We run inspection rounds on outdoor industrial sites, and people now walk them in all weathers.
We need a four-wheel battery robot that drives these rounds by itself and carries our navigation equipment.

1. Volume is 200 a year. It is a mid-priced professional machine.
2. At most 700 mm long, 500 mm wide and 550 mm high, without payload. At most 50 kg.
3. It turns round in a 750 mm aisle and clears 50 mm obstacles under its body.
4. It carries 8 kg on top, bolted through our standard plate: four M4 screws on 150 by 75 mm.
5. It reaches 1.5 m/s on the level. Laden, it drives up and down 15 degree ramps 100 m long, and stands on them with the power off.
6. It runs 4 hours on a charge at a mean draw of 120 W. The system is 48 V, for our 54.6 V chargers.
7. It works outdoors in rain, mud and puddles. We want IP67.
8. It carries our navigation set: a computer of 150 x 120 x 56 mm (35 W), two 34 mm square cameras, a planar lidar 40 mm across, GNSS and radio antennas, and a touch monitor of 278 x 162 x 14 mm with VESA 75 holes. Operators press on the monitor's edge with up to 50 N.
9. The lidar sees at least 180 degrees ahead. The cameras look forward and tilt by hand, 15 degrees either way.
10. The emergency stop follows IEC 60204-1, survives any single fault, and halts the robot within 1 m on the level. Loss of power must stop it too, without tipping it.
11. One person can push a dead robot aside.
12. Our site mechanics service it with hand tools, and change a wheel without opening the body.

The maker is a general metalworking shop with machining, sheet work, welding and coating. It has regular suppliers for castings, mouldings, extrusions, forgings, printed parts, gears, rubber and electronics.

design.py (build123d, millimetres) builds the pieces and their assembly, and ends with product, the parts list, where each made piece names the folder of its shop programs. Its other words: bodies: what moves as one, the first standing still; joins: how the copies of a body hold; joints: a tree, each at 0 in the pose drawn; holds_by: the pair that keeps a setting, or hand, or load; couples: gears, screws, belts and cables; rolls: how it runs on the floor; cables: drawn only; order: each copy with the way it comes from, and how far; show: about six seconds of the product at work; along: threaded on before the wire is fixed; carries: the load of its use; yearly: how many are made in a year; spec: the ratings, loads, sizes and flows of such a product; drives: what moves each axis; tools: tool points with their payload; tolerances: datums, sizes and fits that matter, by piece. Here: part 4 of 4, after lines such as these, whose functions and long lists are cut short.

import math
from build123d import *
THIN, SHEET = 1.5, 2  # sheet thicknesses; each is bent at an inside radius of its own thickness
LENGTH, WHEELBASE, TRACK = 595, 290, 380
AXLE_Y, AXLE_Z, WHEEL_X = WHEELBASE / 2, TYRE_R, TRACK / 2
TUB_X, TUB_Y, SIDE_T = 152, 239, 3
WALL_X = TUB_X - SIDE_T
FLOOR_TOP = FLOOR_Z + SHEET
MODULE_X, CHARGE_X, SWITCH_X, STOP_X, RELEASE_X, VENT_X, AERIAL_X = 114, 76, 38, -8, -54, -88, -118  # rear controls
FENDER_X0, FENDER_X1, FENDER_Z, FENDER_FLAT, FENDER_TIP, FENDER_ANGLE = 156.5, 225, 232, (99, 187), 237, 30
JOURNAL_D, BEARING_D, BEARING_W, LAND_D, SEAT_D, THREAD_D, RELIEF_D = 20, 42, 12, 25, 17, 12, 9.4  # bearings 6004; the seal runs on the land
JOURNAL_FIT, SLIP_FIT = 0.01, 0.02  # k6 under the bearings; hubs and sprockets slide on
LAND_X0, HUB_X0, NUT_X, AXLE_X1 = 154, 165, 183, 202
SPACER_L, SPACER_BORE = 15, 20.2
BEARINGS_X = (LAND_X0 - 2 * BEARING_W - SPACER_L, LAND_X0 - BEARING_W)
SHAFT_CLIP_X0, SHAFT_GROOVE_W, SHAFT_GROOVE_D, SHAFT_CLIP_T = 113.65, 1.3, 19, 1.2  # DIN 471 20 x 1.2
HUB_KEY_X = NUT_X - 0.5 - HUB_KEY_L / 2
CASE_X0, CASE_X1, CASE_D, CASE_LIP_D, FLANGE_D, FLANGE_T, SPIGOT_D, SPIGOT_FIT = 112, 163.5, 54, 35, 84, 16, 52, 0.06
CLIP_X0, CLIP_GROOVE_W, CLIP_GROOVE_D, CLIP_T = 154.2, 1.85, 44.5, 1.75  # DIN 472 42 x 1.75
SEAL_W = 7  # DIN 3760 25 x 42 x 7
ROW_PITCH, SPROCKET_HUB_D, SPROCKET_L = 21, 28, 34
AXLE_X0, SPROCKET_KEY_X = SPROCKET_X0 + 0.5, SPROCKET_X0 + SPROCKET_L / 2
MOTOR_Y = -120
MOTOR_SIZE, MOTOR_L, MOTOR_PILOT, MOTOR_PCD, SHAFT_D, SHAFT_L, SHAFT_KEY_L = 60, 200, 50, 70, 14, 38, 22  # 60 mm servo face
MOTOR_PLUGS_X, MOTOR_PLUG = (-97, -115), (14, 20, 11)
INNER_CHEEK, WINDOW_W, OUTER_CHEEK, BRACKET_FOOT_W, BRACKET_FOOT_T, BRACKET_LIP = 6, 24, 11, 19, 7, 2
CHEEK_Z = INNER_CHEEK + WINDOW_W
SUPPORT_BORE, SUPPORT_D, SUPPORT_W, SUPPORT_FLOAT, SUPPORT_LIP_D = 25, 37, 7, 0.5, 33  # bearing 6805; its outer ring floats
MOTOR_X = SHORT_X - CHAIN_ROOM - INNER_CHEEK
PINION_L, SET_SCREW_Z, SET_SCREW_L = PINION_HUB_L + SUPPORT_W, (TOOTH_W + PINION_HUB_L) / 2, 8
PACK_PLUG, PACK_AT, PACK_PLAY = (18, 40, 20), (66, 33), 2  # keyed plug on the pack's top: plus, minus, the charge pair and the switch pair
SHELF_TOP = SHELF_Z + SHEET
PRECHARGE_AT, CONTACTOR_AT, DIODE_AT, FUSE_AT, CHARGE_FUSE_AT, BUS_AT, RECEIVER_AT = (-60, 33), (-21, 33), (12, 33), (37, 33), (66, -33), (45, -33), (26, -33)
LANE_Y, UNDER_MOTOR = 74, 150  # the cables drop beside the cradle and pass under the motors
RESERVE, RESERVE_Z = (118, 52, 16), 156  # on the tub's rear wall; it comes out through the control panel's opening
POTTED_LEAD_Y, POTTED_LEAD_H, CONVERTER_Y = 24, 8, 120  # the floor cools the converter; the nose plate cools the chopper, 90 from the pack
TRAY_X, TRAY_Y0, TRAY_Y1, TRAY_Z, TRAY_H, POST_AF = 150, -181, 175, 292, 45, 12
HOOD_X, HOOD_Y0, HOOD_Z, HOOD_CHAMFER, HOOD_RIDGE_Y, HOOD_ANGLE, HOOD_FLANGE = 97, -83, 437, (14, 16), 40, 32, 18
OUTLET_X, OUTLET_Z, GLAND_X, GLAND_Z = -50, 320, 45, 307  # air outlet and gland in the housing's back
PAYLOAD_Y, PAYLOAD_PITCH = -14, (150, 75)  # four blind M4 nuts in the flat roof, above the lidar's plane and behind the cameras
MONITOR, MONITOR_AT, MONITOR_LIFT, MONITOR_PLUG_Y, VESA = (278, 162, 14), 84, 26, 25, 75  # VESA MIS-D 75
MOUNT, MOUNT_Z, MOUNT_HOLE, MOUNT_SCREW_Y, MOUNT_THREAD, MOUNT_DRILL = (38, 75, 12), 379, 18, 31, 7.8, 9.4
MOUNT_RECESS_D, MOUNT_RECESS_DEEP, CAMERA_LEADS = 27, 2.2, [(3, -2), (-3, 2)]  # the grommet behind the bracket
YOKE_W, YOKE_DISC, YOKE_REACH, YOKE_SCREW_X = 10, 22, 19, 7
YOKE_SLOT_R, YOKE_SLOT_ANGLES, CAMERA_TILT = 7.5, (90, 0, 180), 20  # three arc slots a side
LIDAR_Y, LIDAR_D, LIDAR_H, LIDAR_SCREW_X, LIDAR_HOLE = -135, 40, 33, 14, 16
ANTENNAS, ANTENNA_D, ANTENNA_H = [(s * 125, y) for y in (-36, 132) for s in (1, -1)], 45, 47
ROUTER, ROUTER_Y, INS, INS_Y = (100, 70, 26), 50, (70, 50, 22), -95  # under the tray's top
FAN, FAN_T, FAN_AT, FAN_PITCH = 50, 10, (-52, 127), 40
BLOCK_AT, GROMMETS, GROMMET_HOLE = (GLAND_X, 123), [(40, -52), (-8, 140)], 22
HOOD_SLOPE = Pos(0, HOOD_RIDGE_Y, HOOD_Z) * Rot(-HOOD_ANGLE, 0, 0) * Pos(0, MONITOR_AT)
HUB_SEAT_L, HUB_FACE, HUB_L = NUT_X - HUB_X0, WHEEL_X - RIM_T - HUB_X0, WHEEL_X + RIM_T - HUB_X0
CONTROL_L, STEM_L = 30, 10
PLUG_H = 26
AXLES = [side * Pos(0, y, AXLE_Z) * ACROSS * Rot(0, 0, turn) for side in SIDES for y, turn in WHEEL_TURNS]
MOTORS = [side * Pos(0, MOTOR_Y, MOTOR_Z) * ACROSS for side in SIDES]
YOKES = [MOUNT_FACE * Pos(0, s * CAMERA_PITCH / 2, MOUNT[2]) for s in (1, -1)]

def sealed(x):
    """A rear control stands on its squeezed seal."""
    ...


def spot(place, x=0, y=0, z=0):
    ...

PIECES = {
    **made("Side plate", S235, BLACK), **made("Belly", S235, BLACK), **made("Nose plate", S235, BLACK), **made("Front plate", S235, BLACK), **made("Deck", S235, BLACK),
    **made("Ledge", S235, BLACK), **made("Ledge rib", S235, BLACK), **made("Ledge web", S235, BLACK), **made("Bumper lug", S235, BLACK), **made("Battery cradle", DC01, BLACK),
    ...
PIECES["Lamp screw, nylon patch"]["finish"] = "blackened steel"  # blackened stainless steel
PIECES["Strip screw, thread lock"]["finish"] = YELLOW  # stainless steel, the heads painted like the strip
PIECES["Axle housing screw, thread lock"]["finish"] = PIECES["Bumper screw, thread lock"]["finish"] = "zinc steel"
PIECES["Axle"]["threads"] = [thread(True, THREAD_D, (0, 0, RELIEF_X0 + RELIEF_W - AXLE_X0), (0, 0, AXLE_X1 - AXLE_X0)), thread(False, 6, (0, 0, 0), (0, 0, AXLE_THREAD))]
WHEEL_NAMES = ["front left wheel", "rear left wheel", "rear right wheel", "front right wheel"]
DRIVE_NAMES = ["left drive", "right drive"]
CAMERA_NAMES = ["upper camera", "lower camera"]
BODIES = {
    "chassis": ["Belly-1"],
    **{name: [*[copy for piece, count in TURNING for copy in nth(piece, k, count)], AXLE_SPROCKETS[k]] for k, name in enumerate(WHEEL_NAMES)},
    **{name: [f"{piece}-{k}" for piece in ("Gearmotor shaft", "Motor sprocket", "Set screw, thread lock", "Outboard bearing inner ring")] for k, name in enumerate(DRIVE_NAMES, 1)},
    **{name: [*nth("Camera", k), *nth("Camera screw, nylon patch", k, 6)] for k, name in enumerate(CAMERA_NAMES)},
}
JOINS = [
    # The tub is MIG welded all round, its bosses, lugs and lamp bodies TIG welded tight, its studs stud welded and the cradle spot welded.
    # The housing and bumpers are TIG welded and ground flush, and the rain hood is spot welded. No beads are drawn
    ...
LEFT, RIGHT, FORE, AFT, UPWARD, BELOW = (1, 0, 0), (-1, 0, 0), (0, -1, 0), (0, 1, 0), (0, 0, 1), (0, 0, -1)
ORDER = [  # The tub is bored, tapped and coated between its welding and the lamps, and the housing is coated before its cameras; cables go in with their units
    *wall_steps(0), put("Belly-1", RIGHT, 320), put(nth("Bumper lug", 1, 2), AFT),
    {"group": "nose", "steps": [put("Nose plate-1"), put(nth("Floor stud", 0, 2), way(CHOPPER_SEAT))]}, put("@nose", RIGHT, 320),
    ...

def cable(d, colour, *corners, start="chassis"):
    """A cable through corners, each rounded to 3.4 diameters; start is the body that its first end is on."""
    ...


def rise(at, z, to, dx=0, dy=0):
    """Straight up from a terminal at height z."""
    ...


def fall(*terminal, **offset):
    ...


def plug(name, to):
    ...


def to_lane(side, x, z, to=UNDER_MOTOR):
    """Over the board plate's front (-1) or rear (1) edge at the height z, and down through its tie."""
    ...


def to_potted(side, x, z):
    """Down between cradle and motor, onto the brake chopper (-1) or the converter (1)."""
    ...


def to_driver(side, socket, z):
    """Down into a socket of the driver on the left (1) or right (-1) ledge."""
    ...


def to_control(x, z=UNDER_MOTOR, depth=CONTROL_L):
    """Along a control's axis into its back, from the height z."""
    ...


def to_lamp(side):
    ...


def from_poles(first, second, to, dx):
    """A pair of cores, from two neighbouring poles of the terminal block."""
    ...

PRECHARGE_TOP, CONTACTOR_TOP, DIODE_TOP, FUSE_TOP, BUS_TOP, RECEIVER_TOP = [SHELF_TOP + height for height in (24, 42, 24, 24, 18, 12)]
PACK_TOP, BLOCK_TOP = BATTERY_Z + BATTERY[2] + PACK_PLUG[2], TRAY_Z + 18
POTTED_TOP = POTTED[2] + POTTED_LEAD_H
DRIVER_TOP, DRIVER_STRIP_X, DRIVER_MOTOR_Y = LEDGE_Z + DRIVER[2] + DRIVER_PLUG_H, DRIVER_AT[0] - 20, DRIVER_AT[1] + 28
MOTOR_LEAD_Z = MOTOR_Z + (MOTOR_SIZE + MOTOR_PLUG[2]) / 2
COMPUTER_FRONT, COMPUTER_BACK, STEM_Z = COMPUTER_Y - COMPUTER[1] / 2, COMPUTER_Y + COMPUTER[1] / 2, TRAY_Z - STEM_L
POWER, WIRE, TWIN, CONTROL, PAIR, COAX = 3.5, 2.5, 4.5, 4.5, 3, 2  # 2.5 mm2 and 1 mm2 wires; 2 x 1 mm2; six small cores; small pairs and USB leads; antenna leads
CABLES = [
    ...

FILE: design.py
    cable(POWER, "red", *rise(CONTACTOR_AT, CONTACTOR_TOP, 228, 0, 9), *to_potted(1, -8, 228)),  # converter, plus
    cable(POWER, "black", *rise(BUS_AT, BUS_TOP, 204, -2, 15), (4, 6, 204), *to_potted(1, 4, 204)),  # converter, minus
    *[cable(WIRE, "red", *rise(CONTACTOR_AT, CONTACTOR_TOP, 225, -9, 11 * s), *fall(PRECHARGE_AT, PRECHARGE_TOP, 225, 10, 14 * s)) for s in (1, -1)],  # precharge, in and out
    cable(POWER, "red", *rise(CONTACTOR_AT, CONTACTOR_TOP, 228, 9, -9), *to_driver(1, "plus", 228)),
    cable(POWER, "red", *rise(CONTACTOR_AT, CONTACTOR_TOP, 233, -4, -10), *to_driver(-1, "plus", 233)),
    cable(POWER, "black", *rise(BUS_AT, BUS_TOP, 214, 0, 5), *to_driver(1, "minus", 214)),
    cable(POWER, "black", *rise(BUS_AT, BUS_TOP, 222, 0, -5), *to_driver(-1, "minus", 222)),
    cable(POWER, "red", *rise(CONTACTOR_AT, CONTACTOR_TOP, 229, 3, -10), *to_potted(-1, 6, 229)),  # brake chopper, plus
    cable(POWER, "black", *rise(BUS_AT, BUS_TOP, 204, 0, -15), *to_potted(-1, 11, 204)),  # brake chopper, minus
    *[cable(d, colour, (s * x, s * (MOTOR_Y + MOTOR_PLUG[1] / 2), MOTOR_LEAD_Z), *fall((s * x, -s * DRIVER_MOTOR_Y), DRIVER_TOP, MOTOR_LEAD_Z))
      for s in (1, -1) for d, colour, x in zip((6.5, 5), ("orange", "green"), MOTOR_PLUGS_X)],  # motor and brake; encoder
    cable(CONTROL, "violet", *plug("left driver", 217), (45, -45, 217), *to_driver(1, "control", 217)),  # CAN and both STO lines
    cable(CONTROL, "violet", *plug("right driver", 217), *to_driver(-1, "control", 217)),
    cable(PAIR, "black", *plug("supply", 204), (-78, 12, 204), (-78, 58, 204), *to_potted(1, -28, 204)),  # 12 V from the converter
    cable(PAIR, "yellow", *plug("stop A", 209), (-70, 14, 209), (-70, 56, 209), (-24, 60, 209), *to_lane(1, -12, 209), *to_control(STOP_X - 6)),  # stop channel A
    cable(PAIR, "yellow", *to_control(STOP_X + 6, 184)[::-1], (SWITCH_X, 208, 178), *to_control(CHARGE_X - 6, 184)),  # on to the charge socket
    cable(PAIR, "orange", *plug("stop B", 204), (-36, 7, 204), (3, 11, 212), (3, 54, 212), *to_lane(1, 8, 212), *to_control(STOP_X)),  # stop channel B
    cable(PAIR, "black", *plug("coil", 210), *fall(PRECHARGE_AT, PRECHARGE_TOP, 210, 0, -14)),  # coil output to the precharge unit
    cable(PAIR, "black", *rise(PRECHARGE_AT, SHELF_TOP + 18, 204, 8), (CONTACTOR_AT[0] - 19, CONTACTOR_AT[1], 204)),  # on to the contactor's coil
    cable(PAIR, "grey", *plug("mirror contact", 200), (-27.5, -24, 200), (-27.5, CONTACTOR_AT[1] - 17.8, 200)),  # mirror contact
    cable(PAIR, "grey", *plug("thermistor", 212), *to_potted(-1, -20, 212)),  # the chopper's thermistor
    cable(PAIR, "black", *plug("right lamp", 201), *to_lane(-1, -28, 201), (-28, -190, UNDER_MOTOR), *to_lamp(-1)),
    cable(PAIR, "black", *plug("left lamp", 207), *to_lane(-1, -24, 207), (-24, -180, UNDER_MOTOR), *to_lamp(1)),
    cable(PAIR, "black", *plug("receiver", 198), *fall(RECEIVER_AT, RECEIVER_TOP, 198, dy=-13)),  # S.BUS and 5 V
    cable(COAX, "black", *rise(RECEIVER_AT, RECEIVER_TOP, 195, dy=13), (14, 6, 195), (-43, 6, 195), (-43, 56, 198), *to_lane(1, -24, 200, 142), (-30, 184, 142), *to_control(AERIAL_X, 182, STEM_L)),  # receiver's antenna
    cable(PAIR, "white", *rise(PACK_AT, PACK_TOP, 217, -5, 6), *to_lane(1, 19.5, 217), *to_control(SWITCH_X)),  # main switch
    cable(WIRE, "red", *rise(PACK_AT, PACK_TOP, 207, 5, -10), *fall(CHARGE_FUSE_AT, FUSE_TOP, 207, dy=14)),  # charge port to its fuse
    cable(WIRE, "red", *rise(CHARGE_FUSE_AT, FUSE_TOP, 222, dy=-14), (80, 0, 222), (76, 44, 222), *to_lane(1, 24, 222), *to_control(CHARGE_X)),  # fuse to charge socket
    cable(WIRE, "black", *rise(PACK_AT, PACK_TOP, 203, 0, 16), *to_lane(1, 28, 203), *to_control(CHARGE_X + 6)),  # charge lead, minus
    cable(TWIN, "black", *rise((26, CONVERTER_Y - POTTED_LEAD_Y), FLOOR_TOP + POTTED_TOP, 124), (26, 190, 124), (MODULE_X - 24, 196, 140), *to_control(MODULE_X, 170)),  # 12 V to the module socket
    cable(PAIR, "violet", *plug("module", 238), *to_lane(1, -4, 238, 134), (-4, 200, 134), (MODULE_X + 6, 206, 134), *to_control(MODULE_X + 6, 178)),  # CAN to the module socket
    cable(PAIR, "red", (SWITCH_X + 6, TUB_Y - SHEET - RESERVE[2], RESERVE_Z), *to_control(SWITCH_X + 6, RESERVE_Z)),  # reserve battery to the main switch
    cable(PAIR, "red", *to_control(SWITCH_X - 6, 176)[::-1], (STOP_X, 208, 160), *to_control(RELEASE_X + 6, 176)),  # on to the brake release button
    cable(PAIR, "blue", *to_driver(1, "brake release", 234)[::-1], *to_lane(1, 12, 234, 157), (12, 130, 157), *to_control(RELEASE_X, 157)),
    cable(PAIR, "blue", *to_driver(-1, "brake release", 238)[::-1], *to_lane(1, -20, 238), *to_control(RELEASE_X - 6)),
    cable(6, "#c8cacb", (GLAND_X, BLOCK_AT[1] + 20.5, GLAND_Z), (GLAND_X, 222, GLAND_Z), (112, 204, GLAND_Z), (134, 236, 286),
          *[spot(sealed(MODULE_X), z=PLUG_H + out) for out in (12, 0)]),  # the module's lead: a core to each pole
    cable(TWIN, "black", *from_poles("+12 V", "0 V", 326, 6), (GLAND_X + 6, COMPUTER_BACK, 326)),  # 12 V to the computer
    cable(PAIR, "violet", *from_poles("CANH", "CANL", 334, 0), (GLAND_X, COMPUTER_BACK, 334)),  # CAN to the computer
    cable(PAIR, "black", *from_poles("+12 V", "0 V", 326, -6), (-4, 138, 326), (-4, 138, 277), (-4, ROUTER_Y + ROUTER[1] / 2, 277)),  # 12 V to the router
    cable(PAIR, "black", (GLAND_X - 12, BLOCK_AT[1] - 10, 298), (FAN_AT[0] + FAN / 2, BLOCK_AT[1] - 10, 298)),  # fan
    cable(5, "black", spot(HOOD_SLOPE, 0, MONITOR_PLUG_Y, MONITOR_LIFT), spot(HOOD_SLOPE, 0, MONITOR_PLUG_Y, -16), (0, 124, 298), (0, COMPUTER_BACK, 314)),  # monitor, with a drip loop
    cable(5, "blue", (-12, COMPUTER_BACK, 322), (-12, 141, 322), (-12, 141, 272), (-12, ROUTER_Y + ROUTER[1] / 2, 272)),  # Ethernet
    *[cable(PAIR, "black", (x, -112, MOUNT_Z - 5 * z), (x, -112, MOUNT_Z + z), (x, -68, MOUNT_Z + z), (x, -68, 303), (x, -46, 303), (x, -46, 326), (x, COMPUTER_FRONT, 326), start=name)
      for (x, z), name in zip(CAMERA_LEADS, CAMERA_NAMES)],  # cameras, with drip loops
    cable(PAIR, "black", (0, LIDAR_Y, TRAY_Z), (0, LIDAR_Y, 260), (35, -50, 260), (35, -50, 312), (35, COMPUTER_FRONT, 312)),  # lidar
    cable(PAIR, "black", (24, INS_Y + INS[1] / 2, 277), (24, -62, 277), (44, -55, 277), (44, -55, 320), (44, COMPUTER_FRONT, 320)),  # inertial unit
    *[cable(COAX, "black", (x, y, STEM_Z), (x, y, 270), (math.copysign(size[0] / 2 + 30, x), port, 276), (math.copysign(size[0] / 2, x), port, 276))
      for (x, y), (size, port) in zip(ANTENNAS, [(INS, INS_Y + 14)] * 2 + [(ROUTER, ROUTER_Y + 20)] * 2)],  # antennas
]


def fit(at, size, ra=1.6):
    return {"at": list(at), "size": size, "ra": ra}


def held(at, place):
    return {"at": [round(v, 3) for v in at], "place": place}


def callouts(*features, datum=None):
    return {"general": "ISO 2768-mK", **({"datums": [list(datum)]} if datum else {}), "features": list(features)}


# Hubs and sprockets slide on with 0.01 to 0.05 of play, and the spigots enter the wall with 0.045 to 0.12. Keyways are N9 in the axles and JS9 in the hubs, DIN 6885.
# Each circlip's groove is placed from the bearings' shoulder: at the worst the shaft's circlip keeps 0.07 of room in its groove, and the housing's 0.22.
TOLERANCES = {
    "Side plate": callouts(*[fit((s * AXLE_Y, AXLE_Z + SPIGOT_D / 2, SIDE_T / 2), "H8") for s in (1, -1)]),
    "Bearing housing": callouts(fit((0, 0, -BEARING_W / 4), "H7"), fit((0, (SPIGOT_D - SPIGOT_FIT) / 2, SIDE_T / 2), "js7"), held((0, (BEARING_D + CLIP_GROOVE_D) / 4, CLIP_X0 + CLIP_GROOVE_W - WALL_X), 0.05),
                                datum=(0, (BEARING_D + CASE_LIP_D) / 4, BEARINGS_X[0] - WALL_X)),
    "Axle": callouts(fit((0, (JOURNAL_D + JOURNAL_FIT) / 2, BEARINGS_X[1] - AXLE_X0), "js6", 0.8), fit((0, LAND_D / 2, CASE_X1 - SEAL_W / 2 - AXLE_X0), "h9", 0.4),
                     *[fit((0, (SEAT_D - SLIP_FIT) / 2, x - AXLE_X0), "js7", 0.8) for x in (SPROCKET_KEY_X, HUB_KEY_X)], held((0, (JOURNAL_D + SHAFT_GROOVE_D) / 4, SHAFT_CLIP_X0 - AXLE_X0), 0.05),
                     datum=(0, JOURNAL_D / 2 + 1, LAND_X0 - AXLE_X0)),
    "Bearing spacer": callouts(held((0, (SPACER_BORE + LAND_D) / 4, SPACER_L), 0.03), datum=(0, (SPACER_BORE + LAND_D) / 4, 0)),
    "Hub": callouts(fit((0, SEAT_D / 2, HUB_SEAT_L / 2), "H7")),
    **{name: callouts(fit((0, SEAT_D / 2, SPROCKET_L / 2), "H7")) for name in ("Wheel sprocket", "Twin sprocket")},
    "Motor sprocket": callouts(fit((0, (SUPPORT_BORE + JOURNAL_FIT) / 2, PINION_L - SUPPORT_W / 2), "js6", 0.8), fit((0, SHAFT_D / 2, PINION_L / 2), "H7")),
    "Drive bracket": callouts(fit((MOTOR_PILOT / 2, 0, INNER_CHEEK / 2), "H7"), fit((SUPPORT_D / 2, 0, CHEEK_Z + SUPPORT_W / 2), "H7")),
}

RATED, PEAK, SPEED = 14.4, 28.8, 900  # at each gearbox: 0.8 and 1.6 N m x 20 x 0.9; 3000 rpm / 20, which gives 1.74 m/s

product = {
    "name": "Four-wheel skid-steer outdoor navigation robot",
    "yearly": 200,
    "pieces": PIECES,
    "bodies": BODIES,
    "joins": JOINS,
    "joints": [
        *[{"name": name, "type": "hinge", "on": "chassis", "moves": name, "at": spot(motor, z=MOTOR_X), "axis": LEFT} for name, motor in zip(DRIVE_NAMES, MOTORS)],
        *[{"name": name, "type": "hinge", "on": "chassis", "moves": name, "at": spot(axle, z=BEARINGS_X[1]), "axis": LEFT} for name, axle in zip(WHEEL_NAMES, AXLES)],
        # Each camera is tilted by hand; its six screws clamp it to the yoke.
        *[{"name": name, "type": "hinge", "on": "chassis", "moves": name, "at": spot(yoke, z=YOKE_REACH), "axis": LEFT, "range": [-CAMERA_TILT, CAMERA_TILT],
           "holds_by": [f"Camera screw, nylon patch-{6 * k + 1}", f"Camera yoke-{k + 1}"]} for k, (name, yoke) in enumerate(zip(CAMERA_NAMES, YOKES))],
    ],
    "couples": [couple for k, drive in enumerate(DRIVE_NAMES) for couple in (
        {"follows": WHEEL_NAMES[2 * k], "drive": drive, "between": [f"Twin sprocket-{k + 1}", f"Motor sprocket-{k + 1}"], "belt": f"Short chain-{k + 1}"},
        {"follows": WHEEL_NAMES[2 * k + 1], "drive": WHEEL_NAMES[2 * k], "between": [f"Wheel sprocket-{k + 1}", f"Twin sprocket-{k + 1}"], "belt": f"Long chain-{k + 1}"})],
    "drives": [{"joint": name, "by": [f"Gearmotor-{k + 1}", f"Gearmotor shaft-{k + 1}"], "rated": RATED, "peak": PEAK, "speed": SPEED, "brake": True} for k, name in enumerate(DRIVE_NAMES)],
    "rolls": {"along": FORE, "wheels": [[name, f"Tyre-{k + 1}"] for k, name in enumerate(WHEEL_NAMES)], "driven_by": WHEEL_NAMES[0]},
    # The payload is screwed to the four nuts in the housing's flat roof; there is no tool
    "tools": [{"on": "Housing shell-1", "at": [0, PAYLOAD_Y, HOOD_Z], "payload_kg": 8}],
    "carries": [{"on": ["Housing shell-1"], "newtons": 80}],
    "cables": CABLES,
    "order": ORDER,
    "show": [{"move": dict(zip(CAMERA_NAMES, (-CAMERA_TILT, CAMERA_TILT))), "seconds": 1}, {"light": True, "seconds": 0.5}, {"move": dict.fromkeys(DRIVE_NAMES, 540), "seconds": 2.5},
             {"move": dict.fromkeys(DRIVE_NAMES + CAMERA_NAMES, 0), "seconds": 2}],
    "tolerances": TOLERANCES,
    # The watts are the mean draw; both motors at their peak take about 1200
    "spec": {"size": [2 * FENDER_X1, LENGTH, None], "grams": 43000, "volts": 48, "watts": 120, "run_hours": 4, "use": "vehicle, outdoor"},
}
